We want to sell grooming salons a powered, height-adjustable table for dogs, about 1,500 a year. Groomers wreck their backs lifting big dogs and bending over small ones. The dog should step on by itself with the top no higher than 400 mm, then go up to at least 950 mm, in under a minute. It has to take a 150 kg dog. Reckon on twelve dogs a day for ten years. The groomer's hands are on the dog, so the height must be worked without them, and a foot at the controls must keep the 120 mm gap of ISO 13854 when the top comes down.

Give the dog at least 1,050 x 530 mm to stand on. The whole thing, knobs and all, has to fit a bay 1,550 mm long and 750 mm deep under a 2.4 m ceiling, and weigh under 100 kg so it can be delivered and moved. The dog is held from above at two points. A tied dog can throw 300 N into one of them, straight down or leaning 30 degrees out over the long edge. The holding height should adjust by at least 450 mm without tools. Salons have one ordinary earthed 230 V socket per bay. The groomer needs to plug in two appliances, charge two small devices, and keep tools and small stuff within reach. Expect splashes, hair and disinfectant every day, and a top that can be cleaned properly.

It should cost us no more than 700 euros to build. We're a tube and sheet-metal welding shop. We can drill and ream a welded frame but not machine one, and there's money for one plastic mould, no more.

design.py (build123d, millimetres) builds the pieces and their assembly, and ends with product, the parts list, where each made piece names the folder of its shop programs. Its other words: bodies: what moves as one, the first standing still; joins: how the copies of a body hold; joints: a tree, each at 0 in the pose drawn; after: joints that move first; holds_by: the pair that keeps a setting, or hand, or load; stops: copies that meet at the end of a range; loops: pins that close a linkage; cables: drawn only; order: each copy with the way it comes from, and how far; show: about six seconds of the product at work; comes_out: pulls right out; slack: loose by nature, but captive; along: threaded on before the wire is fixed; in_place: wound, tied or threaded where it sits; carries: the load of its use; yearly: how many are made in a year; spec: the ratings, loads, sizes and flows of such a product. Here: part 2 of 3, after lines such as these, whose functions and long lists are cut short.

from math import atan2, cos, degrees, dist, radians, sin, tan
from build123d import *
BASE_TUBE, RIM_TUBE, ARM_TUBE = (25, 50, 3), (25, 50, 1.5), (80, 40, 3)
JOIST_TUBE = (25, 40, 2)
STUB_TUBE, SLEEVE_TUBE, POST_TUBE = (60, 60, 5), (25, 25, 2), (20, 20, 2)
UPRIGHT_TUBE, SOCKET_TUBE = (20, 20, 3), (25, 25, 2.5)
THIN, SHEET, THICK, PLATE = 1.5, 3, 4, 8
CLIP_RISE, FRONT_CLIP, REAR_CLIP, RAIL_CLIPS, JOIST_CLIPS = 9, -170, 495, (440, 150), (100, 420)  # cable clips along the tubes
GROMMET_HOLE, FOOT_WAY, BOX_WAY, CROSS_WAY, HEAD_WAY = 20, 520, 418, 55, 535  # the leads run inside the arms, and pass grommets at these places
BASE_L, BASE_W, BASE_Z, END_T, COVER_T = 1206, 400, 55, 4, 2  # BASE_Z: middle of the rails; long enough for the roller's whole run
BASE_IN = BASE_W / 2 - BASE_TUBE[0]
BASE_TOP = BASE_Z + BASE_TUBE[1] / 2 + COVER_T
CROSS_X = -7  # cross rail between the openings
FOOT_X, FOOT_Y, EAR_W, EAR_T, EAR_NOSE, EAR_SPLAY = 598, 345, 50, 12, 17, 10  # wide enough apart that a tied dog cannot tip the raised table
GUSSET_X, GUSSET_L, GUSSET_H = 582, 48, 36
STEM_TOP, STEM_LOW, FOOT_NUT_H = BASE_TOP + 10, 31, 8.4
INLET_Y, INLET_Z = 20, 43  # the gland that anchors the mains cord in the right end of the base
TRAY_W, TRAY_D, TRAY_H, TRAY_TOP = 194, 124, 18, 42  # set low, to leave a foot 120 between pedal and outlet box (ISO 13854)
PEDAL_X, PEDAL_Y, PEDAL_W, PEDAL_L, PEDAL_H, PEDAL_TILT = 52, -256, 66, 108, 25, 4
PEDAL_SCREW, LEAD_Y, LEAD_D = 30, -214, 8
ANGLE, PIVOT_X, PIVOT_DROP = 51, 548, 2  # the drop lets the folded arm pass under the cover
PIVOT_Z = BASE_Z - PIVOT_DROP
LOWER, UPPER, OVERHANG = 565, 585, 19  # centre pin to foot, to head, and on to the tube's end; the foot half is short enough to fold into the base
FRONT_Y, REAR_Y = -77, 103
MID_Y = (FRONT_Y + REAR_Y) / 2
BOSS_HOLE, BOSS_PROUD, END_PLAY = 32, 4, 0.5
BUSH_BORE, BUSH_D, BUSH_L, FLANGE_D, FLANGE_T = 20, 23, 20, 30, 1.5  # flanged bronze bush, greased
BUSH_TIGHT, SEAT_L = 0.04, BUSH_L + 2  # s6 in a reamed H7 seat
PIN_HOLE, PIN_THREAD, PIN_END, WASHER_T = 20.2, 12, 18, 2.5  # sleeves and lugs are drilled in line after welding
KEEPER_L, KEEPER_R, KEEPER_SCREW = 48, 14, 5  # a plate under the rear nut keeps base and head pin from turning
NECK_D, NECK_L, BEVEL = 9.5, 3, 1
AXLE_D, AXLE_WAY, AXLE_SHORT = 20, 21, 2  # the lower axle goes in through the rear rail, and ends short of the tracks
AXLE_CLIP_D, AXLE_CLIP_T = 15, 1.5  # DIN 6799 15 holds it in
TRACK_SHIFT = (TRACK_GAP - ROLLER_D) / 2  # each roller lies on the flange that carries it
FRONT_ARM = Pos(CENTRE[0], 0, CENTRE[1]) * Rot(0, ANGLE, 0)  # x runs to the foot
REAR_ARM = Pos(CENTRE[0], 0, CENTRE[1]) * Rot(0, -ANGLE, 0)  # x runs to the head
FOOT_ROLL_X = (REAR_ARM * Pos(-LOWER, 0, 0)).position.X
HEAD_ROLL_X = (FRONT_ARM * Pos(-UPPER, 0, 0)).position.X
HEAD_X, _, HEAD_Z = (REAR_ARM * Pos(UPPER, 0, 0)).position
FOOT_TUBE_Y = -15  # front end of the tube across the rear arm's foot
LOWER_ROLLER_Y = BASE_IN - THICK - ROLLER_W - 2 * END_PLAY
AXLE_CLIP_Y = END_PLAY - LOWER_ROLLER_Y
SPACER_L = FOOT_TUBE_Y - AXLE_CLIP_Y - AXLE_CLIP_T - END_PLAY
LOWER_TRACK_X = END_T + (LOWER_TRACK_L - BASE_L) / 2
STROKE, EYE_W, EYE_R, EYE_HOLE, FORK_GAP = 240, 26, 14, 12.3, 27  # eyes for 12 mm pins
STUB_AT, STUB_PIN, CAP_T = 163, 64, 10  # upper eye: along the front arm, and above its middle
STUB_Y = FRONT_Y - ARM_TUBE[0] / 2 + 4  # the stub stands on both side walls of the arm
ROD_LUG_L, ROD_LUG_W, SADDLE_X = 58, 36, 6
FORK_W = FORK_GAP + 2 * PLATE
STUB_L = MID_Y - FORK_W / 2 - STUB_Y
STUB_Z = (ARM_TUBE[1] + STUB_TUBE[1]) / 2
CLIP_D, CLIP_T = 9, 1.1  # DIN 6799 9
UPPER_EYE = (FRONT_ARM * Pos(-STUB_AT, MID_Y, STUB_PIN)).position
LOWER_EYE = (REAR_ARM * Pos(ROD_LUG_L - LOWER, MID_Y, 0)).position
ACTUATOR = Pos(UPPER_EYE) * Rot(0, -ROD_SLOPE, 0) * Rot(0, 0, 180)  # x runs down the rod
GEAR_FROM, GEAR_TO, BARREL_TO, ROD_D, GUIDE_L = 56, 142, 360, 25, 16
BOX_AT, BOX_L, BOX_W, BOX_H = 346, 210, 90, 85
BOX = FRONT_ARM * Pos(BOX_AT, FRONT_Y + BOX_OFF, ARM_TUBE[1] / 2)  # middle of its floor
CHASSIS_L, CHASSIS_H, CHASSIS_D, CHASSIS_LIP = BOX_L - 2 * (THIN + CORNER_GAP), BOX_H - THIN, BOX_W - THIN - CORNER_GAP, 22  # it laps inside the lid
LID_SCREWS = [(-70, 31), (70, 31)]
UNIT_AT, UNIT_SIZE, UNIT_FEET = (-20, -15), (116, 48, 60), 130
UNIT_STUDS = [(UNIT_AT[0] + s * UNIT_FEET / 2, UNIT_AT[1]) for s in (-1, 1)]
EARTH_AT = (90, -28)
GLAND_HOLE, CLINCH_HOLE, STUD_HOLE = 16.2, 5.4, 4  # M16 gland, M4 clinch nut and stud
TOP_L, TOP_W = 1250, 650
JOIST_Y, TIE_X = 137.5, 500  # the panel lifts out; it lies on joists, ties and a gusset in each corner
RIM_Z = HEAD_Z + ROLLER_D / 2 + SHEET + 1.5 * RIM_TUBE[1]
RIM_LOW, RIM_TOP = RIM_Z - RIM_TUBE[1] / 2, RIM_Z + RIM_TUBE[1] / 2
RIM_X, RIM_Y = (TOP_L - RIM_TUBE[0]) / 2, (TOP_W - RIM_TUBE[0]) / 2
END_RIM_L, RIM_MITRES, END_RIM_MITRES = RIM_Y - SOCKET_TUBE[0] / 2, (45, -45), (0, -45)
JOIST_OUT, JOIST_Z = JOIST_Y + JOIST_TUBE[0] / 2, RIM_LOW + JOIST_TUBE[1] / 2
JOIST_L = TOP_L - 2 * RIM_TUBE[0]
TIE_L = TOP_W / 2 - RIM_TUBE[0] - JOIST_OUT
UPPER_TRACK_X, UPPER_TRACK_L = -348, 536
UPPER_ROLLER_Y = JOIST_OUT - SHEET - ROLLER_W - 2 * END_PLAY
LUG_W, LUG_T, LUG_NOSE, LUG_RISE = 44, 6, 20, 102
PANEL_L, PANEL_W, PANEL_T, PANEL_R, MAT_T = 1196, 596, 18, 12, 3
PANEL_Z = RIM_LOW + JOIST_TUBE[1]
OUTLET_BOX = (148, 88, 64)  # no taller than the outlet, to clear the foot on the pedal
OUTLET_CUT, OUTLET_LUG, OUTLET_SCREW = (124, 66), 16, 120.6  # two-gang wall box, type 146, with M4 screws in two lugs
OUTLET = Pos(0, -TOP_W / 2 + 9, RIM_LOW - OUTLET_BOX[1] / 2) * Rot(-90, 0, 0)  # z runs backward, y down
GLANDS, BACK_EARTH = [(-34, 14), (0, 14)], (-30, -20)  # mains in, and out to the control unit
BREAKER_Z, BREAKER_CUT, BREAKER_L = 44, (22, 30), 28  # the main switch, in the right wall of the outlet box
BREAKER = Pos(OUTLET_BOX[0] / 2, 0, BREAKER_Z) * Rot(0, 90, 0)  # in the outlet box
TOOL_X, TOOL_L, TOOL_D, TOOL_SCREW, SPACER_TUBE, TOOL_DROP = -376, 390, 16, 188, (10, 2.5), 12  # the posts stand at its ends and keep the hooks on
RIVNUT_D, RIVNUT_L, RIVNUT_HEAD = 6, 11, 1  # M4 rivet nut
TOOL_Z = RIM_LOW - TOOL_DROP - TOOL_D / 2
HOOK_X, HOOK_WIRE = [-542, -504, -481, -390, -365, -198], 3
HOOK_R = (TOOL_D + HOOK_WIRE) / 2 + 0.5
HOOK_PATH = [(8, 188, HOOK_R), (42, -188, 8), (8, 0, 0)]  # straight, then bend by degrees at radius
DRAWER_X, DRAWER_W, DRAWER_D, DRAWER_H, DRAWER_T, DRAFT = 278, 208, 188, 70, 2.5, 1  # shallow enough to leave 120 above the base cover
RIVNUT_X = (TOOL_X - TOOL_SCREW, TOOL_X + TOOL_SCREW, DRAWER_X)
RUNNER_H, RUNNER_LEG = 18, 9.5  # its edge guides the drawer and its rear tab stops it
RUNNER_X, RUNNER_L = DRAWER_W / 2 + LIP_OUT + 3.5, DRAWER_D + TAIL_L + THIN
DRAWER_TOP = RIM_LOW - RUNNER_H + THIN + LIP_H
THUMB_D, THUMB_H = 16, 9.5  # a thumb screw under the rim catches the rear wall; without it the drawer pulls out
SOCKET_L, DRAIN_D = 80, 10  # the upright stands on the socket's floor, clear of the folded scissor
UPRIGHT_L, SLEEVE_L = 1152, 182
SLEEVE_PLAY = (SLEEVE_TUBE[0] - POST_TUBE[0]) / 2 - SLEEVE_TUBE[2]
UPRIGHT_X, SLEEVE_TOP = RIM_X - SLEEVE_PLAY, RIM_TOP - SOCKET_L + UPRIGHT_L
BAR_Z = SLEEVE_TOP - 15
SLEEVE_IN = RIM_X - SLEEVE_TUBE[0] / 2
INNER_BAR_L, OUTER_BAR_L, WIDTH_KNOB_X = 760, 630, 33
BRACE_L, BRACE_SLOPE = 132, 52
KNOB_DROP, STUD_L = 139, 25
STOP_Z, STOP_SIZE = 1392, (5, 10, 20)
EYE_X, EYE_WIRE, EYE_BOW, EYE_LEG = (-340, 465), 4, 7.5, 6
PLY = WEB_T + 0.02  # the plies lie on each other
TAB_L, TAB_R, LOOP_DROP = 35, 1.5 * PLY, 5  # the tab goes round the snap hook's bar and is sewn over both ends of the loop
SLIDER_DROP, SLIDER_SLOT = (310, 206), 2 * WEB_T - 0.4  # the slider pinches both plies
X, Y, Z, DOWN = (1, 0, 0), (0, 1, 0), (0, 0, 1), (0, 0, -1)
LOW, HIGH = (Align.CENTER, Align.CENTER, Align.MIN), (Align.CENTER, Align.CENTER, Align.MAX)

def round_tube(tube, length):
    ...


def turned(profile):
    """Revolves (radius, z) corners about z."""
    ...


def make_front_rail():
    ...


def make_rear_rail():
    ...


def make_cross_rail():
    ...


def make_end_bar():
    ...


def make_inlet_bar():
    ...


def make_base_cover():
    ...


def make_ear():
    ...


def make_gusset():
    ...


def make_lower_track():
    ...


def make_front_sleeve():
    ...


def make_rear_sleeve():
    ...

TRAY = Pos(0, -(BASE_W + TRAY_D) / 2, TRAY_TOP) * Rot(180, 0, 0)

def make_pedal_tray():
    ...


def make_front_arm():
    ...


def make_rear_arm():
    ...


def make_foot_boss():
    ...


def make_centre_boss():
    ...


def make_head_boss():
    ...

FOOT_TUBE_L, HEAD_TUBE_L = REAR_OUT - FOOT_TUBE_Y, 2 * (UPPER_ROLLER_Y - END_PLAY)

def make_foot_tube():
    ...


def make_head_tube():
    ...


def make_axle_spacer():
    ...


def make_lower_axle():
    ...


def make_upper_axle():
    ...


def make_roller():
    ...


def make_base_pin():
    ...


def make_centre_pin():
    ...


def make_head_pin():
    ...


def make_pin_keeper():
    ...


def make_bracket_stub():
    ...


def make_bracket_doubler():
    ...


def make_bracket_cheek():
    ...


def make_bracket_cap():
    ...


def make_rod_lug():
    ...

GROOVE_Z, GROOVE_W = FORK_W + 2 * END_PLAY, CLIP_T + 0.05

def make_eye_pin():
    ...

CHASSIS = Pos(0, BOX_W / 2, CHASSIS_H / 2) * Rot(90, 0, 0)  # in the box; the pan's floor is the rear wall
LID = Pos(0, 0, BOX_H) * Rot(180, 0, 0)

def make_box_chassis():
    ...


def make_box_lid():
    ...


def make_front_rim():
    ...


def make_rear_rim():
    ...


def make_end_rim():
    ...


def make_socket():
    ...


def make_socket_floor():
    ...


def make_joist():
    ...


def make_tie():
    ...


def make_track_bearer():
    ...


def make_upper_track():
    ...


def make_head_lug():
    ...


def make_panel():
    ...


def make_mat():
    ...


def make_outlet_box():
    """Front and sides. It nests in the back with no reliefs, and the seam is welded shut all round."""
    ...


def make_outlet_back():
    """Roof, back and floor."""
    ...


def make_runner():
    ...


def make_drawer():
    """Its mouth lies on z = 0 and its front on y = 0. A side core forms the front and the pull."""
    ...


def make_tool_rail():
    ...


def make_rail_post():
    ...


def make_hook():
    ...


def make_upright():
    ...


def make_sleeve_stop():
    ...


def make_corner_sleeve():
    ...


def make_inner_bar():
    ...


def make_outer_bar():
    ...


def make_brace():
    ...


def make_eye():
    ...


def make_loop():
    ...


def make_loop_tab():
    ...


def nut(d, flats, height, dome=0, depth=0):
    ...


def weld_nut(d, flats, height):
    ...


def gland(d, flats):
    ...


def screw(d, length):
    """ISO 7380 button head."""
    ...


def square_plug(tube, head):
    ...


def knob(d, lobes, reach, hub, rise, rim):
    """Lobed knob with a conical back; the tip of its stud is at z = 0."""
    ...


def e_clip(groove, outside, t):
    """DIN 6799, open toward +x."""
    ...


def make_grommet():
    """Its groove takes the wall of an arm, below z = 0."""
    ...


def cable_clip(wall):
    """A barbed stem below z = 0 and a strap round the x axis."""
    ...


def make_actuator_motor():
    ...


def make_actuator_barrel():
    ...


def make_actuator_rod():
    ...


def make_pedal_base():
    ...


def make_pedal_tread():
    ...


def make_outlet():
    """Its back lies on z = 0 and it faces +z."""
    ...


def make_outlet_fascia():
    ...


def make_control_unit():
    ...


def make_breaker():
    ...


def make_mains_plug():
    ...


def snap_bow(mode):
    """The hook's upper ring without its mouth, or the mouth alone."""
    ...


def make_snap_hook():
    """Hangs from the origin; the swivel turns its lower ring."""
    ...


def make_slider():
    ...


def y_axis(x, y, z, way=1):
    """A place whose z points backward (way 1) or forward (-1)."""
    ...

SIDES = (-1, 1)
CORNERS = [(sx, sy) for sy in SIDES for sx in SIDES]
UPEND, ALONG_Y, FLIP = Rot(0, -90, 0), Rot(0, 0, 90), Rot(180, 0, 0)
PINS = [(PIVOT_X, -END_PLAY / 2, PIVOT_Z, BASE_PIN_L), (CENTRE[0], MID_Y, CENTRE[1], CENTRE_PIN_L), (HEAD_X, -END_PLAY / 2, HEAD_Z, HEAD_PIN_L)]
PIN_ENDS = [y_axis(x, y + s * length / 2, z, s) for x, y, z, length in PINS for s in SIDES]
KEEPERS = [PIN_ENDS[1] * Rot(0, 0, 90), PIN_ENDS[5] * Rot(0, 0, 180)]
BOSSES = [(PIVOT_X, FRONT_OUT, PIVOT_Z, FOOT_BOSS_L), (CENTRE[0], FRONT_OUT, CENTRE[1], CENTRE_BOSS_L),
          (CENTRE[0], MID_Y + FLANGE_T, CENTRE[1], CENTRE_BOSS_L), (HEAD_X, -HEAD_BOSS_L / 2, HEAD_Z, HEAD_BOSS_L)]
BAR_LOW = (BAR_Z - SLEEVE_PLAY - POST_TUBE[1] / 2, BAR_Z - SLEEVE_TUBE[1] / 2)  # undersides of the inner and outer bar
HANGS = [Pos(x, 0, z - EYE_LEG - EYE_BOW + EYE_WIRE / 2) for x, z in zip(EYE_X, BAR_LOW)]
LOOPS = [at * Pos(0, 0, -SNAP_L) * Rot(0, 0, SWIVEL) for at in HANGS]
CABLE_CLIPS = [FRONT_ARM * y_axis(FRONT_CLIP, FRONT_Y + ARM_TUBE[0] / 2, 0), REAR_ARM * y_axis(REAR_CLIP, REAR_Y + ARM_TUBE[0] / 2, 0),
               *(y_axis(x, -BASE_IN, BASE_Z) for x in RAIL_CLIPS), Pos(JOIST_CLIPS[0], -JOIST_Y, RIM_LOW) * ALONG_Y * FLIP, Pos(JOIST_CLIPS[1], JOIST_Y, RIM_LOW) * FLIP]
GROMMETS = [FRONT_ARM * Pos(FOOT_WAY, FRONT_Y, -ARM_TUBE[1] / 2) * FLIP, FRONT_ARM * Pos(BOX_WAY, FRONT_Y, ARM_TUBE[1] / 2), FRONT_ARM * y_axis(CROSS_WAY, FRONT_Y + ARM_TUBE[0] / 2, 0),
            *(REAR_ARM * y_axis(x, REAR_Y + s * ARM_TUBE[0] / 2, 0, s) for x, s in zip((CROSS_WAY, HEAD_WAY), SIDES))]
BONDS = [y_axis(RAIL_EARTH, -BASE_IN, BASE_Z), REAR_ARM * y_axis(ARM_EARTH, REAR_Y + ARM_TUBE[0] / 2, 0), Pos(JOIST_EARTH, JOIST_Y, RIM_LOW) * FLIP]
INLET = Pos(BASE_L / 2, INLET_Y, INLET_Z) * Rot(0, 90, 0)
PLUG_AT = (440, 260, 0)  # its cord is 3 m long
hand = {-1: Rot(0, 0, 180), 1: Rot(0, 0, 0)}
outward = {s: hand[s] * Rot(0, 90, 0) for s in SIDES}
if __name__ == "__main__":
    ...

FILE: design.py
    earths = [BOX * Pos(*EARTH_AT, THIN), OUTLET * Pos(*BACK_EARTH, OUTLET_BOX[2] - THIN) * FLIP, BOX * Pos(*EARTH_AT, BOX_H - THIN) * FLIP]
    unit_feet = [BOX * Pos(*at, THIN) for at in UNIT_STUDS]
    brace_at = (SLEEVE_IN - BRACE_L / 2 * cos(radians(BRACE_SLOPE)), -BRACE_L / 2 * sin(radians(BRACE_SLOPE)))

    (gusset, ear, lower_track, centre_boss, roller, cheek, rod_lug, eye_pin, end_rim, socket, joist, tie, bearer, upper_track, head_lug) = (
        make_gusset(), make_ear(), make_lower_track(), make_centre_boss(), make_roller(), make_bracket_cheek(), make_rod_lug(), make_eye_pin(),
        make_end_rim(), make_socket(), make_joist(), make_tie(), make_track_bearer(), make_upper_track(), make_head_lug())
    runner, post, hook, upright, sleeve, brace, eye, loop = make_runner(), make_rail_post(), make_hook(), make_upright(), make_corner_sleeve(), make_brace(), make_eye(), make_loop()
    foot_pad = turned([(0, 0), (25, 0), (25, 7), (19, 15), (9, 23), (0, 23)])
    foot_stem = turned([(0, 23), (7.5, 23), (7.5, STEM_LOW), (5, STEM_LOW), (5, STEM_TOP), (0, STEM_TOP)])
    bush = turned([(BUSH_BORE / 2, -FLANGE_T), (FLANGE_D / 2, -FLANGE_T), (FLANGE_D / 2, 0), ((BUSH_D + BUSH_TIGHT) / 2, 0), ((BUSH_D + BUSH_TIGHT) / 2, BUSH_L), (BUSH_BORE / 2, BUSH_L)])
    clinch = turned([(2, -0.9), (CLINCH_HOLE / 2, -0.9), (CLINCH_HOLE / 2, 0), (3.95, 0), (3.95, 2), (2, 2)])
    rivet_nut = turned([(2, -RIVNUT_HEAD), (4.5, -RIVNUT_HEAD), (4.5, 0), (RIVNUT_D / 2, 0), (RIVNUT_D / 2, RIVNUT_L), (2, RIVNUT_L)])
    thumb_screw = turned([(0, -10), (2, -10), (2, 0), (4, 0), (4, 6), (THUMB_D / 2, 6), (THUMB_D / 2, THUMB_H), (0, THUMB_H)])
    rail_plug = turned([(0, -8), (AXLE_WAY / 2 + 0.04, -8), (AXLE_WAY / 2 + 0.04, 0), (12.5, 0), (11.5, 1.5), (0, 1.5)])  # its ribs stand 0.5 proud and fold over
    assembly = Compound(children=[
        Pos(0, -BASE_IN - BASE_TUBE[0] / 2, BASE_Z) * make_front_rail(),  # Front rail-1
        Pos(0, BASE_IN + BASE_TUBE[0] / 2, BASE_Z) * make_rear_rail(),  # Rear rail-1
        Pos(CROSS_X, 0, BASE_Z) * ALONG_Y * make_cross_rail(),  # Cross rail-1
        Pos((END_T - BASE_L) / 2, 0, BASE_Z) * ALONG_Y * make_end_bar(),  # End bar-1
        Pos((BASE_L - END_T) / 2, 0, BASE_Z) * ALONG_Y * make_inlet_bar(),  # Inlet bar-1
        Pos(0, 0, BASE_TOP - COVER_T) * make_base_cover(),  # Base cover-1
        *[Pos(sx * FOOT_X, sy * FOOT_Y, BASE_TOP - EAR_T / 2) * Rot(90 - 90 * sy, 90 - 90 * sx, 0) * Pos(0, 0, -EAR_T / 2) * ear for sx, sy in CORNERS],  # Ear
        *[Pos(sx * GUSSET_X - sy * THICK / 2, sy * BASE_W / 2, BASE_TOP - EAR_T) * Rot(0, 0, 90 * sy) * Rot(90, 0, 0) * gusset for sx, sy in CORNERS],  # Gusset
        *[y_axis(LOWER_TRACK_X, s * BASE_IN, PIVOT_Z + TRACK_SHIFT, -s) * lower_track for s in SIDES],  # Lower track
        y_axis(PIVOT_X, -BASE_W / 2, PIVOT_Z) * make_front_sleeve(),  # Front sleeve-1
        y_axis(PIVOT_X, BASE_W / 2, PIVOT_Z, -1) * make_rear_sleeve(),  # Rear sleeve-1
        TRAY * make_pedal_tray(),  # Pedal tray-1
        *[Pos(sx * FOOT_X, sy * FOOT_Y, 0) * foot_pad for sx, sy in CORNERS],  # Foot pad
        *[Pos(sx * FOOT_X, sy * FOOT_Y, 0) * foot_stem for sx, sy in CORNERS],  # Foot stem
        *[Pos(sx * FOOT_X, sy * FOOT_Y, BASE_TOP - EAR_T) * FLIP * nut(10, 16, FOOT_NUT_H) for sx, sy in CORNERS],  # Foot nut
        *[Pos(sx * FOOT_X, sy * FOOT_Y, BASE_TOP) * nut(10, 16, 8, 20, 12) for sx, sy in CORNERS],  # Foot cap nut
        *[Pos(s * PEDAL_X, PEDAL_Y, TRAY_TOP) * make_pedal_base() for s in SIDES],  # Pedal base
        *[Pos(s * PEDAL_X, PEDAL_Y, TRAY_TOP) * make_pedal_tread() for s in SIDES],  # Pedal tread
        *[Pos(sx * PEDAL_X, PEDAL_Y + sy * PEDAL_SCREW, TRAY_TOP - THICK) * FLIP * screw(4, 12) for sx, sy in CORNERS],  # Pedal screw
        FRONT_ARM * Pos(0, FRONT_Y, 0) * make_front_arm(),  # Front arm-1
        REAR_ARM * Pos(0, REAR_Y, 0) * make_rear_arm(),  # Rear arm-1
        y_axis(*BOSSES[0][:3]) * make_foot_boss(),  # Foot boss-1
        *[y_axis(*boss[:3]) * centre_boss for boss in BOSSES[1:3]],  # Centre boss
        y_axis(*BOSSES[3][:3]) * make_head_boss(),  # Head boss-1
        *[y_axis(x, y + (s < 0) * length, z, s) * bush for x, y, z, length in BOSSES for s in (1, -1)],  # Bush

        y_axis(FOOT_ROLL_X, FOOT_TUBE_Y, PIVOT_Z) * make_foot_tube(),  # Foot tube-1
        y_axis(HEAD_ROLL_X, -HEAD_TUBE_L / 2, HEAD_Z) * make_head_tube(),  # Head tube-1
        y_axis(FOOT_ROLL_X, FOOT_TUBE_Y - SPACER_L - END_PLAY / 2, PIVOT_Z) * make_axle_spacer(),  # Axle spacer-1
        y_axis(FOOT_ROLL_X, 0, PIVOT_Z) * make_lower_axle(),  # Lower axle-1

        y_axis(HEAD_ROLL_X, 0, HEAD_Z) * make_upper_axle(),  # Upper axle-1
        y_axis(FOOT_ROLL_X, AXLE_CLIP_Y, PIVOT_Z) * Rot(0, 0, -90) * e_clip(AXLE_CLIP_D, 29, AXLE_CLIP_T),  # Axle clip-1
        y_axis(FOOT_ROLL_X, BASE_W / 2, PIVOT_Z) * rail_plug,  # Rail plug-1
        *[y_axis(x, s * y, z, s) * roller for x, y, z in ((FOOT_ROLL_X, LOWER_ROLLER_Y, PIVOT_Z), (HEAD_ROLL_X, UPPER_ROLLER_Y, HEAD_Z)) for s in SIDES],  # Roller
        PIN_ENDS[0] * FLIP * make_base_pin(),  # Base pin-1
        PIN_ENDS[2] * FLIP * make_centre_pin(),  # Centre pin-1
        PIN_ENDS[4] * FLIP * make_head_pin(),  # Head pin-1
        *[PIN_ENDS[k] * round_tube((24, 5.5), WASHER_T) for k in (0, 2, 3, 4)],  # Pin washer
        *[at * make_pin_keeper() for at in KEEPERS],  # Pin keeper
        *[at * Pos(0, KEEPER_L, WASHER_T) * screw(KEEPER_SCREW, 8) for at in KEEPERS],  # Keeper screw
        *[at * Pos(0, 0, WASHER_T) * nut(12, 19, 13.5, 22.5, 18) for at in PIN_ENDS],  # Pin nut
        FRONT_ARM * Pos(-STUB_AT, STUB_Y + STUB_L / 2, STUB_Z) * ALONG_Y * make_bracket_stub(),  # Bracket stub-1
        FRONT_ARM * y_axis(-STUB_AT, FRONT_Y + ARM_TUBE[0] / 2, 0) * make_bracket_doubler(),  # Bracket doubler-1
        *[FRONT_ARM * y_axis(-STUB_AT, MID_Y + PLATE / 2 + s * (FORK_GAP + PLATE) / 2, STUB_PIN, -1) * cheek for s in SIDES],  # Bracket cheek
        FRONT_ARM * Pos(-STUB_AT, STUB_Y + (STUB_L + FORK_W) / 2, STUB_Z + (STUB_TUBE[1] + CAP_T) / 2) * ALONG_Y * make_bracket_cap(),  # Bracket cap-1
        FRONT_ARM * y_axis(-STUB_AT, STUB_Y, STUB_Z, -1) * square_plug(STUB_TUBE, 3),  # Stub plug-1
        *[REAR_ARM * y_axis(ROD_LUG_L - LOWER, MID_Y + PLATE / 2 + s * (FORK_GAP + PLATE) / 2, 0, -1) * rod_lug for s in SIDES],  # Rod lug
        ACTUATOR * make_actuator_motor(),  # Actuator motor-1
        ACTUATOR * make_actuator_barrel(),  # Actuator barrel-1
        ACTUATOR * make_actuator_rod(),  # Actuator rod-1
        *[y_axis(at.X, MID_Y - FORK_W / 2, at.Z) * eye_pin for at in (UPPER_EYE, LOWER_EYE)],  # Eye pin
        *[y_axis(at.X, MID_Y - FORK_W / 2 + GROOVE_Z, at.Z) * e_clip(CLIP_D, 18.5, CLIP_T) for at in (UPPER_EYE, LOWER_EYE)],  # Clip
        BOX * CHASSIS * make_box_chassis(),  # Box chassis-1
        BOX * LID * make_box_lid(),  # Box lid-1
        BOX * Pos(*UNIT_AT, THIN) * make_control_unit(),  # Control unit-1
        *[at * Pos(0, 0, -THIN) * Cylinder(STUD_HOLE / 2, 12, align=LOW) for at in earths + unit_feet],  # Stud
        *[at * round_tube((8, 1.85), 0.5) for at in earths + BONDS],  # Toothed washer
        *[at * Pos(0, 0, 0.5) * round_tube((9, 2.35), 1) for at in earths + BONDS],  # Earth tag
        *[at * Pos(0, 0, 1.5) * screw(4, 6) for at in BONDS],  # Earth screw
        *[at * Pos(0, 0, 1.5) * nut(4, 7, 5) for at in earths],  # Stud nut
        *[at * Pos(0, 0, 3) * nut(4, 7, 5) for at in unit_feet],  # Stud nut
        OUTLET * BREAKER * make_breaker(),  # Breaker-1
        INLET * gland(16, 21),  # Gland-1
        *[OUTLET * Pos(*at, OUTLET_BOX[2]) * gland(16, 21) for at in GLANDS],  # Gland
        *[OUTLET * Pos(*at, OUTLET_BOX[2] - THIN) * FLIP * nut(16, 22, 5) for at in GLANDS],  # Gland nut
        *[at * make_grommet() for at in GROMMETS],  # Grommet
        *[BOX * Pos(x, y, CHASSIS_H - THIN) * FLIP * clinch for x, y in LID_SCREWS],  # Clinch nut
        *[OUTLET * Pos(s * OUTLET_SCREW / 2, 0, THIN) * clinch for s in SIDES],  # Clinch nut
        *[BOX * Pos(x, y, BOX_H) * screw(4, 6) for x, y in LID_SCREWS],  # Lid screw
        Pos(PLUG_AT) * make_mains_plug(),  # Mains plug-1
        *[at * cable_clip(ARM_TUBE[2]) for at in CABLE_CLIPS[:-2]],  # Cable clip
        *[at * cable_clip(JOIST_TUBE[2]) for at in CABLE_CLIPS[-2:]],  # Joist clip
        Pos(0, -RIM_Y, RIM_Z) * make_front_rim(),  # Front rim-1
        Pos(0, RIM_Y, RIM_Z) * hand[-1] * make_rear_rim(),  # Rear rim-1
        *[Pos(sx * RIM_X, sy * (RIM_Y - END_RIM_L / 2), RIM_Z) * Rot(0, 0, 90 * sy) * Rot(90 - 90 * sx * sy, 0, 0) * end_rim for sx, sy in CORNERS],  # End rim
        *[hand[s] * Pos(RIM_X, 0, RIM_TOP - SOCKET_L / 2) * hand[-1] * UPEND * socket for s in SIDES],  # Socket
        *[Pos(s * RIM_X, 0, RIM_TOP - SOCKET_L - SHEET) * make_socket_floor() for s in SIDES],  # Socket floor
        *[Pos(s * TOP_L / 2, 0, RIM_Z) * outward[s] * weld_nut(10, 17, 8) for s in SIDES],  # Socket nut
        *[Pos(0, s * JOIST_Y, JOIST_Z) * joist for s in SIDES],  # Joist
        *[Pos(sx * TIE_X, sy * (JOIST_OUT + TIE_L / 2), JOIST_Z) * ALONG_Y * tie for sx, sy in CORNERS],  # Tie
        *[Pos(sx * JOIST_L / 2, sy * (JOIST_OUT + TIE_L), PANEL_Z - THICK / 2) * Rot(90 - 90 * sy, 90 + 90 * sx, 0) * Pos(0, 0, -THICK / 2) * gusset for sx, sy in CORNERS],  # Gusset
        *[Pos(UPPER_TRACK_X, s * JOIST_Y, RIM_LOW - RIM_TUBE[1] / 2) * bearer for s in SIDES],  # Track bearer
        *[y_axis(UPPER_TRACK_X, s * JOIST_OUT, HEAD_Z - TRACK_SHIFT, -s) * upper_track for s in SIDES],  # Upper track
        *[y_axis(HEAD_X, LUG_T / 2 + s * (JOIST_OUT + LUG_T / 2), HEAD_Z, -1) * head_lug for s in SIDES],  # Head lug
        Pos(0, 0, PANEL_Z) * make_panel(),  # Panel-1
        Pos(0, 0, PANEL_Z + PANEL_T) * make_mat(),  # Mat-1
        OUTLET * make_outlet_box(),  # Outlet box-1
        OUTLET * Pos(0, 0, OUTLET_BOX[2]) * FLIP * make_outlet_back(),  # Outlet back-1
        OUTLET * FLIP * make_outlet(),  # Outlet-1
        *[OUTLET * Pos(s * OUTLET_SCREW / 2, 0, -3) * FLIP * screw(4, 8) for s in SIDES],  # Outlet screw
        OUTLET * FLIP * make_outlet_fascia(),  # Outlet fascia-1
        *[Pos(DRAWER_X + s * RUNNER_X, (RUNNER_L - TOP_W) / 2, RIM_LOW - RUNNER_H / 2) * ALONG_Y * Rot(-90 * s, 0, 0) * runner for s in SIDES],  # Runner
        Pos(DRAWER_X, -TOP_W / 2, DRAWER_TOP) * make_drawer(),  # Drawer-1
        Pos(DRAWER_X, -RIM_Y, RIM_LOW - RIVNUT_HEAD) * FLIP * thumb_screw,  # Drawer stop-1
        Pos(TOOL_X, -RIM_Y, TOOL_Z) * UPEND * make_tool_rail(),  # Tool rail-1
        *[Pos(x, -RIM_Y, RIM_LOW) * rivet_nut for x in RIVNUT_X],  # Rivet nut
        *[Pos(TOOL_X + s * TOOL_SCREW, -RIM_Y, RIM_LOW - TOOL_DROP) * post for s in SIDES],  # Rail post
        *[Pos(TOOL_X + s * TOOL_SCREW, -RIM_Y, TOOL_Z - TOOL_D / 2) * FLIP * screw(4, 40) for s in SIDES],  # Rail screw
        *[Plane((x, -RIM_Y, TOOL_Z - 0.5), Y, X).location * Rot(0, 0, 14) * Pos(HOOK_R, -HOOK_PATH[0][0], 0) * hook for x in HOOK_X],  # Hook
        *[Pos(s * UPRIGHT_X, 0, SLEEVE_TOP - UPRIGHT_L / 2) * UPEND * upright for s in SIDES],  # Upright
        *[Pos(s * UPRIGHT_X, 0, SLEEVE_TOP) * square_plug(UPRIGHT_TUBE, 4) for s in SIDES],  # Upright plug
        Pos((POST_TUBE[0] + STOP_SIZE[0]) / 2 - UPRIGHT_X, 0, STOP_Z) * make_sleeve_stop(),  # Sleeve stop-1
        *[Pos(s * (UPRIGHT_X + POST_TUBE[0] / 2), 0, RIM_Z) * outward[s] * Rot(0, 0, 180) * knob(10, 3, 56, 24, 30, 12) for s in SIDES],  # Large knob
        *[hand[s] * Pos(RIM_X, 0, SLEEVE_TOP - SLEEVE_L / 2) * hand[-1] * UPEND * sleeve for s in SIDES],  # Corner sleeve
        Pos(INNER_BAR_L / 2 - SLEEVE_IN, 0, BAR_Z - SLEEVE_PLAY) * make_inner_bar(),  # Inner bar-1
        Pos(SLEEVE_IN - OUTER_BAR_L / 2, 0, BAR_Z) * make_outer_bar(),  # Outer bar-1
        *[hand[-s] * Pos(-brace_at[0], 0, z + brace_at[1]) * Rot(0, -BRACE_SLOPE, 0) * Rot(90, 0, 0) * brace for s, z in zip(SIDES, BAR_LOW)],  # Brace
        *[Pos(s * TOP_L / 2, 0, SLEEVE_TOP - KNOB_DROP) * outward[s] * weld_nut(8, 14, 6.5) for s in SIDES],  # Bar nut
        Pos(WIDTH_KNOB_X, 0, BAR_Z + SLEEVE_TUBE[1] / 2) * weld_nut(8, 14, 6.5),  # Bar nut-3
        *[Pos(s * (UPRIGHT_X + POST_TUBE[0] / 2), 0, SLEEVE_TOP - KNOB_DROP) * outward[s] * knob(8, 6, 16, 13, 6, 6) for s in SIDES],  # Small knob
        Pos(WIDTH_KNOB_X, 0, BAR_LOW[0] + POST_TUBE[1]) * knob(8, 6, 16, 13, 6, 6),  # Small knob-3
        *[Pos(x + EYE_BOW, 0, z) * Rot(-90, 0, 0) * eye for x, z in zip(EYE_X, BAR_LOW)],  # Eye
        *[at * make_snap_hook() for at in HANGS],  # Snap hook
        *[at * snap_bow(Mode.INTERSECT) for at in HANGS],  # Snap gate
        *[at * Pos(TAB_R, 0, -TAB_L) * Rot(90, 0, 0) * make_loop_tab() for at in LOOPS],  # Loop tab
        *[at * Pos(PLY / 2, 0, -LOOP_DROP) * Rot(-90, 0, 0) * loop for at in LOOPS],  # Loop
        *[at * Pos(0, 0, -drop) * make_slider() for at, drop in zip(LOOPS, SLIDER_DROP)],  # Slider
    ])


def each(name, *numbers):
    """Copies by number; one number alone counts them from 1."""
    return [f"{name}-{k}" for k in (numbers if len(numbers) > 1 else range(1, numbers[0] + 1))]


def first(*names):
    return [f"{name}-1" for name in names]


def second(*names):
    return [f"{name}-2" for name in names]


def joined(how, *rows):
    """Each row: a copy, then the copies that it is joined to."""
    return [[a, b, how] for a, *others in rows for b in others]


def put(copies, *path):
    """The path leads from the copies' place outward."""
    return {"put": [copies] if isinstance(copies, str) else copies, "path": [list(move) for move in path]}


def pair(name, way, start=1):
    """Two copies that come from opposite sides."""
    return [put(f"{name}-{start + k}", Vector(way) * s) for k, s in enumerate(SIDES)]


def group(name, start, *steps):
    return {"group": name, "steps": [{"put": [start]}, *steps]}


def on(body, frame, *points):
    return [(body, (frame * Pos(point)).position) for point in points]


def cable(d, colour, *runs):
    """A lead through the points of its runs; at each it heads from the one before to the one after."""
    stations = [station for run in runs for station in run]
    ways = [(stations[min(k + 1, len(stations) - 1)][1] - stations[max(k - 1, 0)][1]).normalized() for k in range(len(stations))]
    return {"d": d, "finish": f"{colour} rubber", "through": [[body, list(at), list(way)] for (body, at), way in zip(stations, ways)]}


def in_box(*points):
    return on("front arm", BOX, *points)


def in_outlet(*points):
    return on("top", OUTLET, *points)

def clipped(body, numbers, aside=0):
    """Points in the straps of cable clips."""
    return [station for k in numbers for station in on(body, CABLE_CLIPS[k - 1], (0, aside, CLIP_RISE))]


def leaving(k, lane):
    """Points that lead out of an arm through grommet k; reversed, they lead in."""
    return on("front arm" if k <= 3 else "rear arm", GROMMETS[k - 1], *((*lane, z) for z in (-14, -2, 10)))


def inside(arm, aside, *places):
    """Points in the hollow of an arm."""
    frame, y = {"front arm": (FRONT_ARM, FRONT_Y), "rear arm": (REAR_ARM, REAR_Y)}[arm]
    return on(arm, frame, *((x, y + aside, 0) for x in places))

def to_head(lane):
    """Up the front arm, in a slack bow beside the centre boss, and up the rear arm."""
    bow = (lane[0] - 15, lane[1], 36)
    return [*inside("front arm", 3 * lane[0], BOX_WAY - 40, CROSS_WAY + 40), *leaving(3, lane), *on("front arm", GROMMETS[2], bow), *on("rear arm", GROMMETS[3], bow),
            *leaving(4, lane)[::-1], *inside("rear arm", 3 * lane[0], CROSS_WAY + 40, HEAD_WAY - 40), *leaving(5, lane)]


def to_outlet(aside, gland):
    """From the rear arm's head along the joists and into the outlet box."""
    under = Pos(0, aside, RIM_LOW)
    return [*on("top", under, (HEAD_X - 55, 180, -65), (HEAD_X - 90, 155, -20)), *clipped("top", (6,), -aside),
            *on("top", under, (350, 120, -CLIP_RISE), (115, -55, -CLIP_RISE)), *clipped("top", (5,), -aside), *in_outlet(*((*gland, OUTLET_BOX[2] + z) for z in (60, 28, 8, -8)))]


def from_unit(x, lane):
    """From a sealed socket of the control unit down into the front arm."""
    return [*in_box((x, UNIT_BACK, 24), (x + 8, UNIT_BACK + 14 - x / 4, 24), (BOX_WAY - BOX_AT + lane[0] - 8, lane[1] + 12, 26)), *leaving(2, lane)[::-1]]


def made(material, finish, *names, **more):
    return {name: {"folder": name.lower().replace(" ", "_"), "material": material, "finish": finish, **more} for name in names}


def bought(what, finish, material, *names, **more):
    return {name: {"bought": what, "finish": finish, "material": material, **more} for name in names}


def thread(d, pitch, z0, z1, male=True):
    return [{"male": male, "d": d, "pitch": pitch, "from": [0, 0, z0], "to": [0, 0, z1]}]


WHITE, BLACK, STAINLESS = "white paint", "black plastic", "stainless steel 304"
UP, BACK, RIGHT = Vector(0, 0, 100), Vector(0, 100, 0), Vector(100, 0, 0)
OFF_ARM, ALONG_ROD, OFF_ROD = FRONT_ARM.z_axis.direction * 100, ACTUATOR.x_axis.direction, ACTUATOR.z_axis.direction * 100
DRIVE = "linear actuator 24 V DC 8 A, 10000 N, 240 mm stroke, 5 to 8 mm/s, self-locking, with limit switches"
PEDAL = "foot switch 24 V 3 A, IP65, spring return"
SOCKETS = "twin multi-standard outlet 230 V 15 A, switched, with two USB ports"
SNAP = "swivel snap hook for 12 mm webbing, with a sprung gate"
FOOT = "swivel levelling foot M10 x 60, 50 mm pad"
LOAD = 1470  # newtons: a dog of 150 kg
PIN_NAMES = first("Base pin", "Centre pin", "Head pin")
BAR_PARTS = ("Corner sleeve", "Brace", "Bar nut", "Eye")
EARTH_PARTS = ("Toothed washer", "Earth tag", "Stud nut")
HANDS = [(1, -1, "left"), (2, 1, "right")]
KNOBS = [  # name, copy, the body of its nut, a point, axis, pitch
    *((f"{side} socket knob", f"Large knob-{k}", "top", [s * TOP_L / 2, 0, RIM_Z], [s, 0, 0], 1.5) for k, s, side in HANDS),
    *((f"{side} knob", f"Small knob-{k}", f"{side} bar", [s * TOP_L / 2, 0, SLEEVE_TOP - KNOB_DROP], [s, 0, 0], 1.25) for k, s, side in HANDS),
    ("width knob", "Small knob-3", "right bar", [WIDTH_KNOB_X, 0, BAR_Z], Z, 1.25)]

# Wiring: the cord runs from the plug through base and arms to the breaker, which feeds the outlet and the control unit; a wire bonds top, arms and base
WORLD = Pos()
MAINS, FEED, MOTOR, BOND = (-3.8, 0), (4.6, 0), (1, 5.3), (1, -5.5)  # where each lead lies in a grommet
MOTOR_LOOP = [(-30, 6), (-47, 30), (-33, 52)]  # from its clip, the motor lead hangs in a loop 180 long that follows the actuator's swing
CORD_IN, CORD_OUT = ((*at, OUTLET_BOX[2] - 8) for at in GLANDS)
UNIT_BACK, POLE_X = UNIT_AT[1] + UNIT_SIZE[1] / 2, OUTLET_BOX[0] / 2 - BREAKER_L
TAG, BACK_TAG, BOND_TAG = (EARTH_AT[0], EARTH_AT[1] + 4, THIN + 1), (BACK_EARTH[0] + 4, BACK_EARTH[1], OUTLET_BOX[2] - THIN - 1), (4, 0, 1)
CABLES = [
    cable(8, "black", on("base", Pos(PLUG_AT), (37, 0, 17), (80, -5, 8), (160, -90, 4), (215, -190, 10)), on("base", INLET, (0, 0, 34), (0, 0, 12), (0, 0, -10)),
          on("base", WORLD, (PIVOT_X, INLET_Y - 10, 31), (PIVOT_X - 50, -25, 16), (PIVOT_X - 75, -62, 26)), leaving(1, MAINS)[::-1], inside("front arm", -12, FOOT_WAY - 35),
          to_head(MAINS), to_outlet(-3, GLANDS[0])),
    cable(6, "black", from_unit(28, FEED), to_head(FEED), to_outlet(4, GLANDS[1])),
    cable(5, "black", from_unit(10, MOTOR), inside("front arm", 0, BOX_WAY - 40, CROSS_WAY + 40), leaving(3, MOTOR),
          on("front arm", FRONT_ARM, (30, -24, 14), (0, -27, 24), (-60, -28, 6)), clipped("front arm", (1,)),
          on("front arm", CABLE_CLIPS[0], *((*at, CLIP_RISE) for at in MOTOR_LOOP)), on("motor", ACTUATOR, (GEAR_FROM + 42, 39, 0), (GEAR_FROM + 50, 30, 10))),
    *(cable(4, "black", from_unit(8 * s - 16, (-3.5, 2.2 * s)), inside("front arm", 5 + 2.2 * s, BOX_WAY + 25, FOOT_WAY - 25), leaving(1, (3.5, 2.2 * s)),
            on("base", WORLD, (PIVOT_X - 68, -95, 24 + 2 * s), (PIVOT_X - 72, -145, 32 + 2 * s)), clipped("base", (3, 4), -2 * s),
            on("base", WORLD, (90, -166, 24 + 2 * s), (s * PEDAL_X + 8, -188, 14), (s * PEDAL_X, LEAD_Y, 20), (s * PEDAL_X, LEAD_Y, TRAY_TOP - 10))) for s in SIDES),
    *(core for s, colour in zip(SIDES, ("brown", "blue")) for core in (
        cable(2.5, colour, in_outlet(CORD_IN, (-24, 2 * s, 44), (15, -10, BREAKER_Z + 5 * s), (POLE_X, -10, BREAKER_Z + 5 * s))),
        cable(2.5, colour, in_outlet((POLE_X, 10, BREAKER_Z + 5 * s), (22, 8, BREAKER_Z + 5 * s), (10, 12 * s, 26))),
        cable(2.5, colour, in_outlet((POLE_X, 10, BREAKER_Z + 5 * s), (18, 16, BREAKER_Z + 5 * s), CORD_OUT)))),
    cable(2.5, "green", in_outlet(CORD_IN, (-36, -2, 46), BACK_TAG)),
    cable(2.5, "green", in_outlet(BACK_TAG, (-18, -12, 44), (-14, 0, 26))),
    cable(2.5, "green", on("top", BONDS[2], BOND_TAG, (20, -1, 3)), on("top", CABLE_CLIPS[5], (0, 0, CLIP_RISE - 4.5)), on("top", BONDS[2], (85, -14, 9), (125, -30, 50)),
          on("rear arm", BONDS[1], (65, -18, 14)), clipped("rear arm", (2,), -2), on("rear arm", BONDS[1], BOND_TAG)),
    cable(2.5, "green", in_box(TAG, (82, -18, 14)), leaving(2, BOND)[::-1], to_head(BOND), clipped("rear arm", (2,), 2), on("rear arm", BONDS[1], BOND_TAG)),
    cable(2.5, "green", in_box(TAG, (82, -14, 20)), leaving(2, (0, -1.5))[::-1], inside("front arm", -4, BOX_WAY + 25, FOOT_WAY - 25), leaving(1, BOND),
          on("base", WORLD, (PIVOT_X - 58, -95, 22), (PIVOT_X - 55, -150, 40)), on("base", BONDS[0], BOND_TAG)),
    cable(2.5, "green", in_box(TAG, (94, -8, 18), (62, -20, 34), (92, -30, 48), (70, -14, 64), (*TAG[:2], BOX_H - TAG[2]))),
]

product = {
    "name": "Electric scissor-lift grooming table",
    "yearly": 1500,
    "pieces": {
        **made("mild steel S235", WHITE, "Cross rail", "End bar", "Inlet bar", "Front sleeve", "Rear sleeve", "Front rim", "Rear rim",
               "End rim", "Socket", "Socket floor", "Joist", "Tie", "Track bearer", "Upper track"),
        **made("structural steel S355", WHITE, "Front rail", "Rear rail", "Ear", "Front arm", "Rear arm", "Foot boss", "Centre boss", "Head boss", "Foot tube", "Head tube",
               "Bracket stub", "Bracket doubler", "Bracket cheek", "Bracket cap", "Rod lug", "Head lug", "Base cover", "Pedal tray", "Lower track", "Gusset", "Runner"),
        **made("steel DC01", WHITE, "Box chassis", "Box lid", "Outlet box", "Outlet back"),
        **made("steel C45", "zinc steel", "Lower axle", "Upper axle"),
        **{name: made("steel C45", "zinc steel", name, threads=thread(PIN_THREAD, 1.75, -NECK_L, -PIN_END) + thread(PIN_THREAD, 1.75, length + NECK_L, length + PIN_END))[name]
           for name, (*_, length) in zip(("Base pin", "Centre pin", "Head pin"), PINS)},
        **made("alloy steel 42CrMo4", "blackened steel", "Eye pin"),  # the bar comes quenched and tempered
        **made("mild steel S235", "zinc steel", "Axle spacer", "Pin keeper"),
        **made(STAINLESS, "polished stainless steel", "Tool rail", "Rail post", "Hook", "Upright", "Sleeve stop", "Corner sleeve", "Inner bar", "Outer bar", "Brace", "Eye"),
        **made("acetal (POM)", "#d8d2c0 plastic", "Roller"),
        **made("plywood", "black paint", "Panel"),
        **made("rubber", "#55575a rubber", "Mat"),
        **made("PC", "clear", "Drawer"),
        **made("fabric", "black fabric", "Loop", "Loop tab"),
        **bought(DRIVE, BLACK, "PA6-GF30", "Actuator motor", grams=1800),
        **bought(DRIVE, "aluminium", "aluminium 6063-T6", "Actuator barrel", grams=500),
        **bought(DRIVE, "black paint", "steel C45", "Actuator rod", grams=700),
        **bought("actuator control unit 230 V to 24 V DC 200 W, 10% duty, IP66, class II, with fuse, overload cut-out, reversing relays and sealed plug-in leads", BLACK, "ABS V0", "Control unit", grams=900),
        **bought(PEDAL, "#2a2a30 plastic", "ABS", "Pedal base", grams=100,
                 threads=[{"male": False, "d": 4, "pitch": 0.7, "from": [0, s * PEDAL_SCREW, 0], "to": [0, s * PEDAL_SCREW, 10]} for s in SIDES]),
        **bought(PEDAL, "#2a2a30 plastic", "ABS", "Pedal tread", grams=40),
        **bought(SOCKETS, "white plastic", "PC V0", "Outlet", grams=180, inside=BLACK),
        **bought(SOCKETS, "white plastic", "PC V0", "Outlet fascia"),
        **bought("snap-in rocker circuit breaker 230 V 15 A, two-pole, IP65", BLACK, "PA6 V0", "Breaker", grams=30),
        **bought("three-pin earthed mains plug 230 V 16 A with 30 mA leakage breaker", "white plastic", "PC V0", "Mains plug", grams=120),
        **bought(FOOT, BLACK, "PA6", "Foot pad"),
        **bought(FOOT, "zinc steel", "bolt steel 23MnB4", "Foot stem", threads=thread(10, 1.5, STEM_TOP, STEM_LOW)),
        **bought("flanged plain bush 20 x 23 x 21.5", "bronze", "phosphor bronze", "Bush"),
        **bought("three-lobed knob with steel stud M10 x 25", BLACK, "PA6-GF30", "Large knob", threads=thread(10, 1.5, STUD_L, 0)),
        **bought("star knob 32 with steel stud M8 x 25", BLACK, "PA6-GF30", "Small knob", threads=thread(8, 1.25, STUD_L, 0)),
        **bought("weld nut DIN 929 M10", WHITE, "mild steel S235", "Socket nut", threads=thread(10, 1.5, 0, 8, False)),
        **bought("weld nut DIN 929 M8", "polished stainless steel", STAINLESS, "Bar nut", threads=thread(8, 1.25, 0, 6.5, False)),
        **bought("gland lock nut M16 x 1.5", BLACK, "PA6", "Gland nut", threads=thread(16, 1.5, 0, 5, False)),
        **bought("ribbed tube plug 60 x 60", "white plastic", "LDPE", "Stub plug"),
        **bought("ribbed tube plug 20 x 20", BLACK, "LDPE", "Upright plug"),
        **bought("ribbed hole plug 21", "white plastic", "LDPE", "Rail plug"),
        **bought("open grommet for a 20 mm hole in a 3 mm wall", "white rubber", "rubber EPDM", "Grommet"),
        **bought("retaining washer DIN 6799 15", "blackened steel", "spring steel", "Axle clip"),
        **bought("knurled thumb screw DIN 464 M4 x 10", "polished stainless steel", STAINLESS, "Drawer stop", threads=thread(4, 0.7, 0, -10)),
        **bought("push-mount cable tie for a 5 mm hole", "white plastic", "PA6", "Cable clip", "Joist clip"),
        **bought("blind rivet nut M4", "zinc steel", "cold-heading steel C10C", "Rivet nut", threads=thread(4, 0.7, -RIVNUT_HEAD, RIVNUT_L, False)),
        **bought("self-locking cap nut DIN 986 M12", WHITE, "cold-heading steel C10C", "Pin nut", threads=thread(PIN_THREAD, 1.75, 0, 18, False)),
        **bought("earth ring terminal M4", "brass", "brass C260", "Earth tag"),
        **bought("toothed lock washer DIN 6797 M4", "zinc steel", "spring steel", "Toothed washer"),
        **bought(SNAP, "chrome", "zinc", "Snap hook", "Snap gate"),
        **bought("sprung slider clip for two plies of 12 x 1.5 webbing", "chrome", STAINLESS, "Slider"),
        **{name: {"bought": size} for name, size in {
            "Foot nut": "ISO4032 M10", "Pedal screw": "ISO7380 M4x12", "Clip": "DIN6799 9", "Stud": "STUD M4x12", "Stud nut": "ISO10511 M4", "Gland": "GLAND M16",
            "Clinch nut": "CLINCH M4", "Lid screw": "ISO7380 M4x6", "Outlet screw": "ISO7380 M4x8", "Rail screw": "ISO7380 M4x40",
            "Earth screw": "ISO7380 M4x6", "Keeper screw": "ISO7380 M5x8"}.items()},
        **{name: {"bought": size, "finish": WHITE} for name, size in {"Foot cap nut": "DIN1587 M10", "Pin washer": "ISO7089 M12"}.items()},
    },
    "bodies": {
        "base": first("Front rail"),
        "front arm": [*first("Front arm", "Foot boss", "Centre boss", "Head tube", "Upper axle", "Centre pin", "Bracket stub", "Bracket doubler", "Bracket cap", "Stub plug", "Eye pin", "Clip",
                             "Box chassis", "Box lid", "Control unit", "Cable clip"), *each("Bush", 4), *each("Grommet", 3),
                      *each("Roller", 3, 4),  # all four rollers turn on their axles
                      *each("Pin washer", 2, 3), *each("Pin nut", 3, 4), *each("Earth tag", 1, 3), *each("Toothed washer", 1, 3), *each("Stud", 1, 3, 4, 5), *each("Stud nut", 1, 3, 4, 5),
                      *(c for n in ("Bracket cheek", "Clinch nut", "Lid screw") for c in each(n, 2))],
        "rear arm": [*first("Rear arm", "Head boss", "Foot tube", "Axle spacer", "Lower axle", "Axle clip"), *second("Centre boss", "Eye pin", "Clip", "Earth screw", "Cable clip"),
                     *each("Bush", 5, 6, 7, 8), *each("Roller", 2), *each("Rod lug", 2), *each("Grommet", 4, 5), "Toothed washer-5", "Earth tag-5"],
        "top": [*first("Front rim", "Rear rim", "Head pin", "Panel", "Mat", "Outlet box", "Outlet back", "Outlet", "Outlet fascia", "Tool rail", "Breaker", "Drawer stop"),
                *second("Earth tag", "Toothed washer", "Stud", "Stud nut", "Pin keeper", "Keeper screw"), *each("Joist clip", 2), *each("Gusset", 5, 6, 7, 8),
                "Toothed washer-6", "Earth tag-6", "Earth screw-3", "Pin washer-4", *each("Rivet nut", 3),
                *each("End rim", 4), *each("Tie", 4), *each("Hook", 6), *each("Pin nut", 5, 6), *each("Clinch nut", 3, 4), *each("Gland", 2, 3),
                *(c for n in ("Socket", "Socket floor", "Socket nut", "Joist", "Track bearer", "Upper track", "Head lug", "Outlet screw", "Runner", "Gland nut", "Rail post", "Rail screw")
                  for c in each(n, 2))],
        "left upright": first("Upright", "Upright plug", "Sleeve stop"),
        "right upright": second("Upright", "Upright plug"),
        "left bar": first("Inner bar", *BAR_PARTS),
        "right bar": ["Outer bar-1", "Bar nut-3", *second(*BAR_PARTS)],
        "left loop": first("Snap hook", "Snap gate", "Loop tab", "Loop", "Slider"),
        "right loop": second("Snap hook", "Snap gate", "Loop tab", "Loop", "Slider"),
        **{name: [copy] for name, copy, *_ in KNOBS},
        **{f"foot {k}": [f"{name}-{k}" for name in ("Foot stem", "Foot pad", "Foot cap nut")] for k in (1, 2, 3, 4)},
        "motor": first("Actuator motor", "Actuator barrel"),
        "rod": first("Actuator rod"),
        "down pedal": ["Pedal tread-1"],
        "up pedal": ["Pedal tread-2"],
        "drawer": ["Drawer-1"],
    },
    "joins": [
        *joined("weld",  # MIG
                *([rail, *first("Cross rail", "Base cover", "End bar", "Inlet bar")] for rail in first("Front rail", "Rear rail")),
                ["Front rail-1", "Lower track-1", "Front sleeve-1", "Pedal tray-1", *each("Ear", 2)], ["Rear rail-1", "Lower track-2", "Rear sleeve-1", *each("Ear", 3, 4)],
                first("Base cover", "Cross rail", "End bar", "Inlet bar"),
                *([f"Gusset-{k}", f"Ear-{k}", "Front rail-1" if k < 3 else "Rear rail-1"] for k in (1, 2, 3, 4)),
                first("Front arm", "Foot boss", "Centre boss", "Head tube", "Bracket doubler", "Bracket stub", "Box chassis"), first("Bracket stub", "Bracket doubler", "Bracket cheek"),
                ["Bracket cap-1", "Bracket stub-1", *each("Bracket cheek", 2)],
                ["Rear arm-1", "Foot tube-1", "Centre boss-2", "Head boss-1"], ["Foot tube-1", *each("Rod lug", 2)],
                ["Front rim-1", "Outlet back-1", *each("End rim", 2), *each("Tie", 2), *each("Runner", 2)], ["Rear rim-1", *each("End rim", 3, 4), *each("Tie", 3, 4)],
                first("Outlet box", "Outlet back"), ["Joist-1", *each("Runner", 2)],
                *([f"Gusset-{k + 4}", f"End rim-{k}", "Front rim-1" if k < 3 else "Rear rim-1"] for k in (1, 2, 3, 4)),
                *([f"Socket-{k}", f"Socket nut-{k}", f"Socket floor-{k}", *each("End rim", k, k + 2)] for k in (1, 2)),
                *([f"Joist-{k}", f"Track bearer-{k}", f"Head lug-{k}", *each("End rim", 2 * k - 1, 2 * k), *each("Tie", 2 * k - 1, 2 * k)] for k in (1, 2)),
                *([f"Track bearer-{k}", f"Upper track-{k}"] for k in (1, 2))),
        *joined("weld",  # TIG
                *([f"Corner sleeve-{k}", bar, f"Brace-{k}", f"Bar nut-{k}"] for k, bar in enumerate(first("Inner bar", "Outer bar"), 1)),
                ["Inner bar-1", "Brace-1", "Eye-1"], ["Outer bar-1", "Brace-2", "Eye-2", "Bar nut-3"], first("Upright", "Sleeve stop")),
        *joined("press", *([boss, *each("Bush", 2 * k - 1, 2 * k)] for k, boss in enumerate(["Foot boss-1", *each("Centre boss", 2), "Head boss-1"], 1)),
                ["Box chassis-1", *each("Clinch nut", 2), *each("Stud", 1, 4, 5)], ["Box lid-1", "Stud-3"], ["Outlet box-1", *each("Clinch nut", 3, 4)], ["Outlet back-1", "Stud-2"],
                first("Bracket stub", "Stub plug"), first("Rear rail", "Rail plug"), *zip(each("Upright", 2), each("Upright plug", 2))),
        *joined("crimp", ["Front rim-1", *each("Rivet nut", 3)]),
        *joined("snap", first("Outlet box", "Breaker"), *zip(each("Eye pin", 2), each("Clip", 2)), first("Lower axle", "Axle clip"),
                ["Front arm-1", "Cable clip-1", *each("Grommet", 3)], ["Rear arm-1", "Cable clip-2", *each("Grommet", 4, 5)], ["Front rail-1", *each("Cable clip", 3, 4)], *zip(each("Joist", 2), each("Joist clip", 2))),
        *joined("glue", first("Panel", "Mat")),
        *joined("rests", ["Panel-1", *each("Joist", 2), *each("Tie", 4), *each("Gusset", 5, 6, 7, 8)], *([hook, "Tool rail-1"] for hook in each("Hook", 6))),  # the hooks also swing and slide on the rail
        *joined("sew", *zip(each("Loop", 2), each("Loop tab", 2))),  # bar tacks through all four plies
        *joined("clamp", *zip(each("Loop", 2), each("Slider", 2))),  # a slider grips by friction and is pushed along to size the noose
    ],
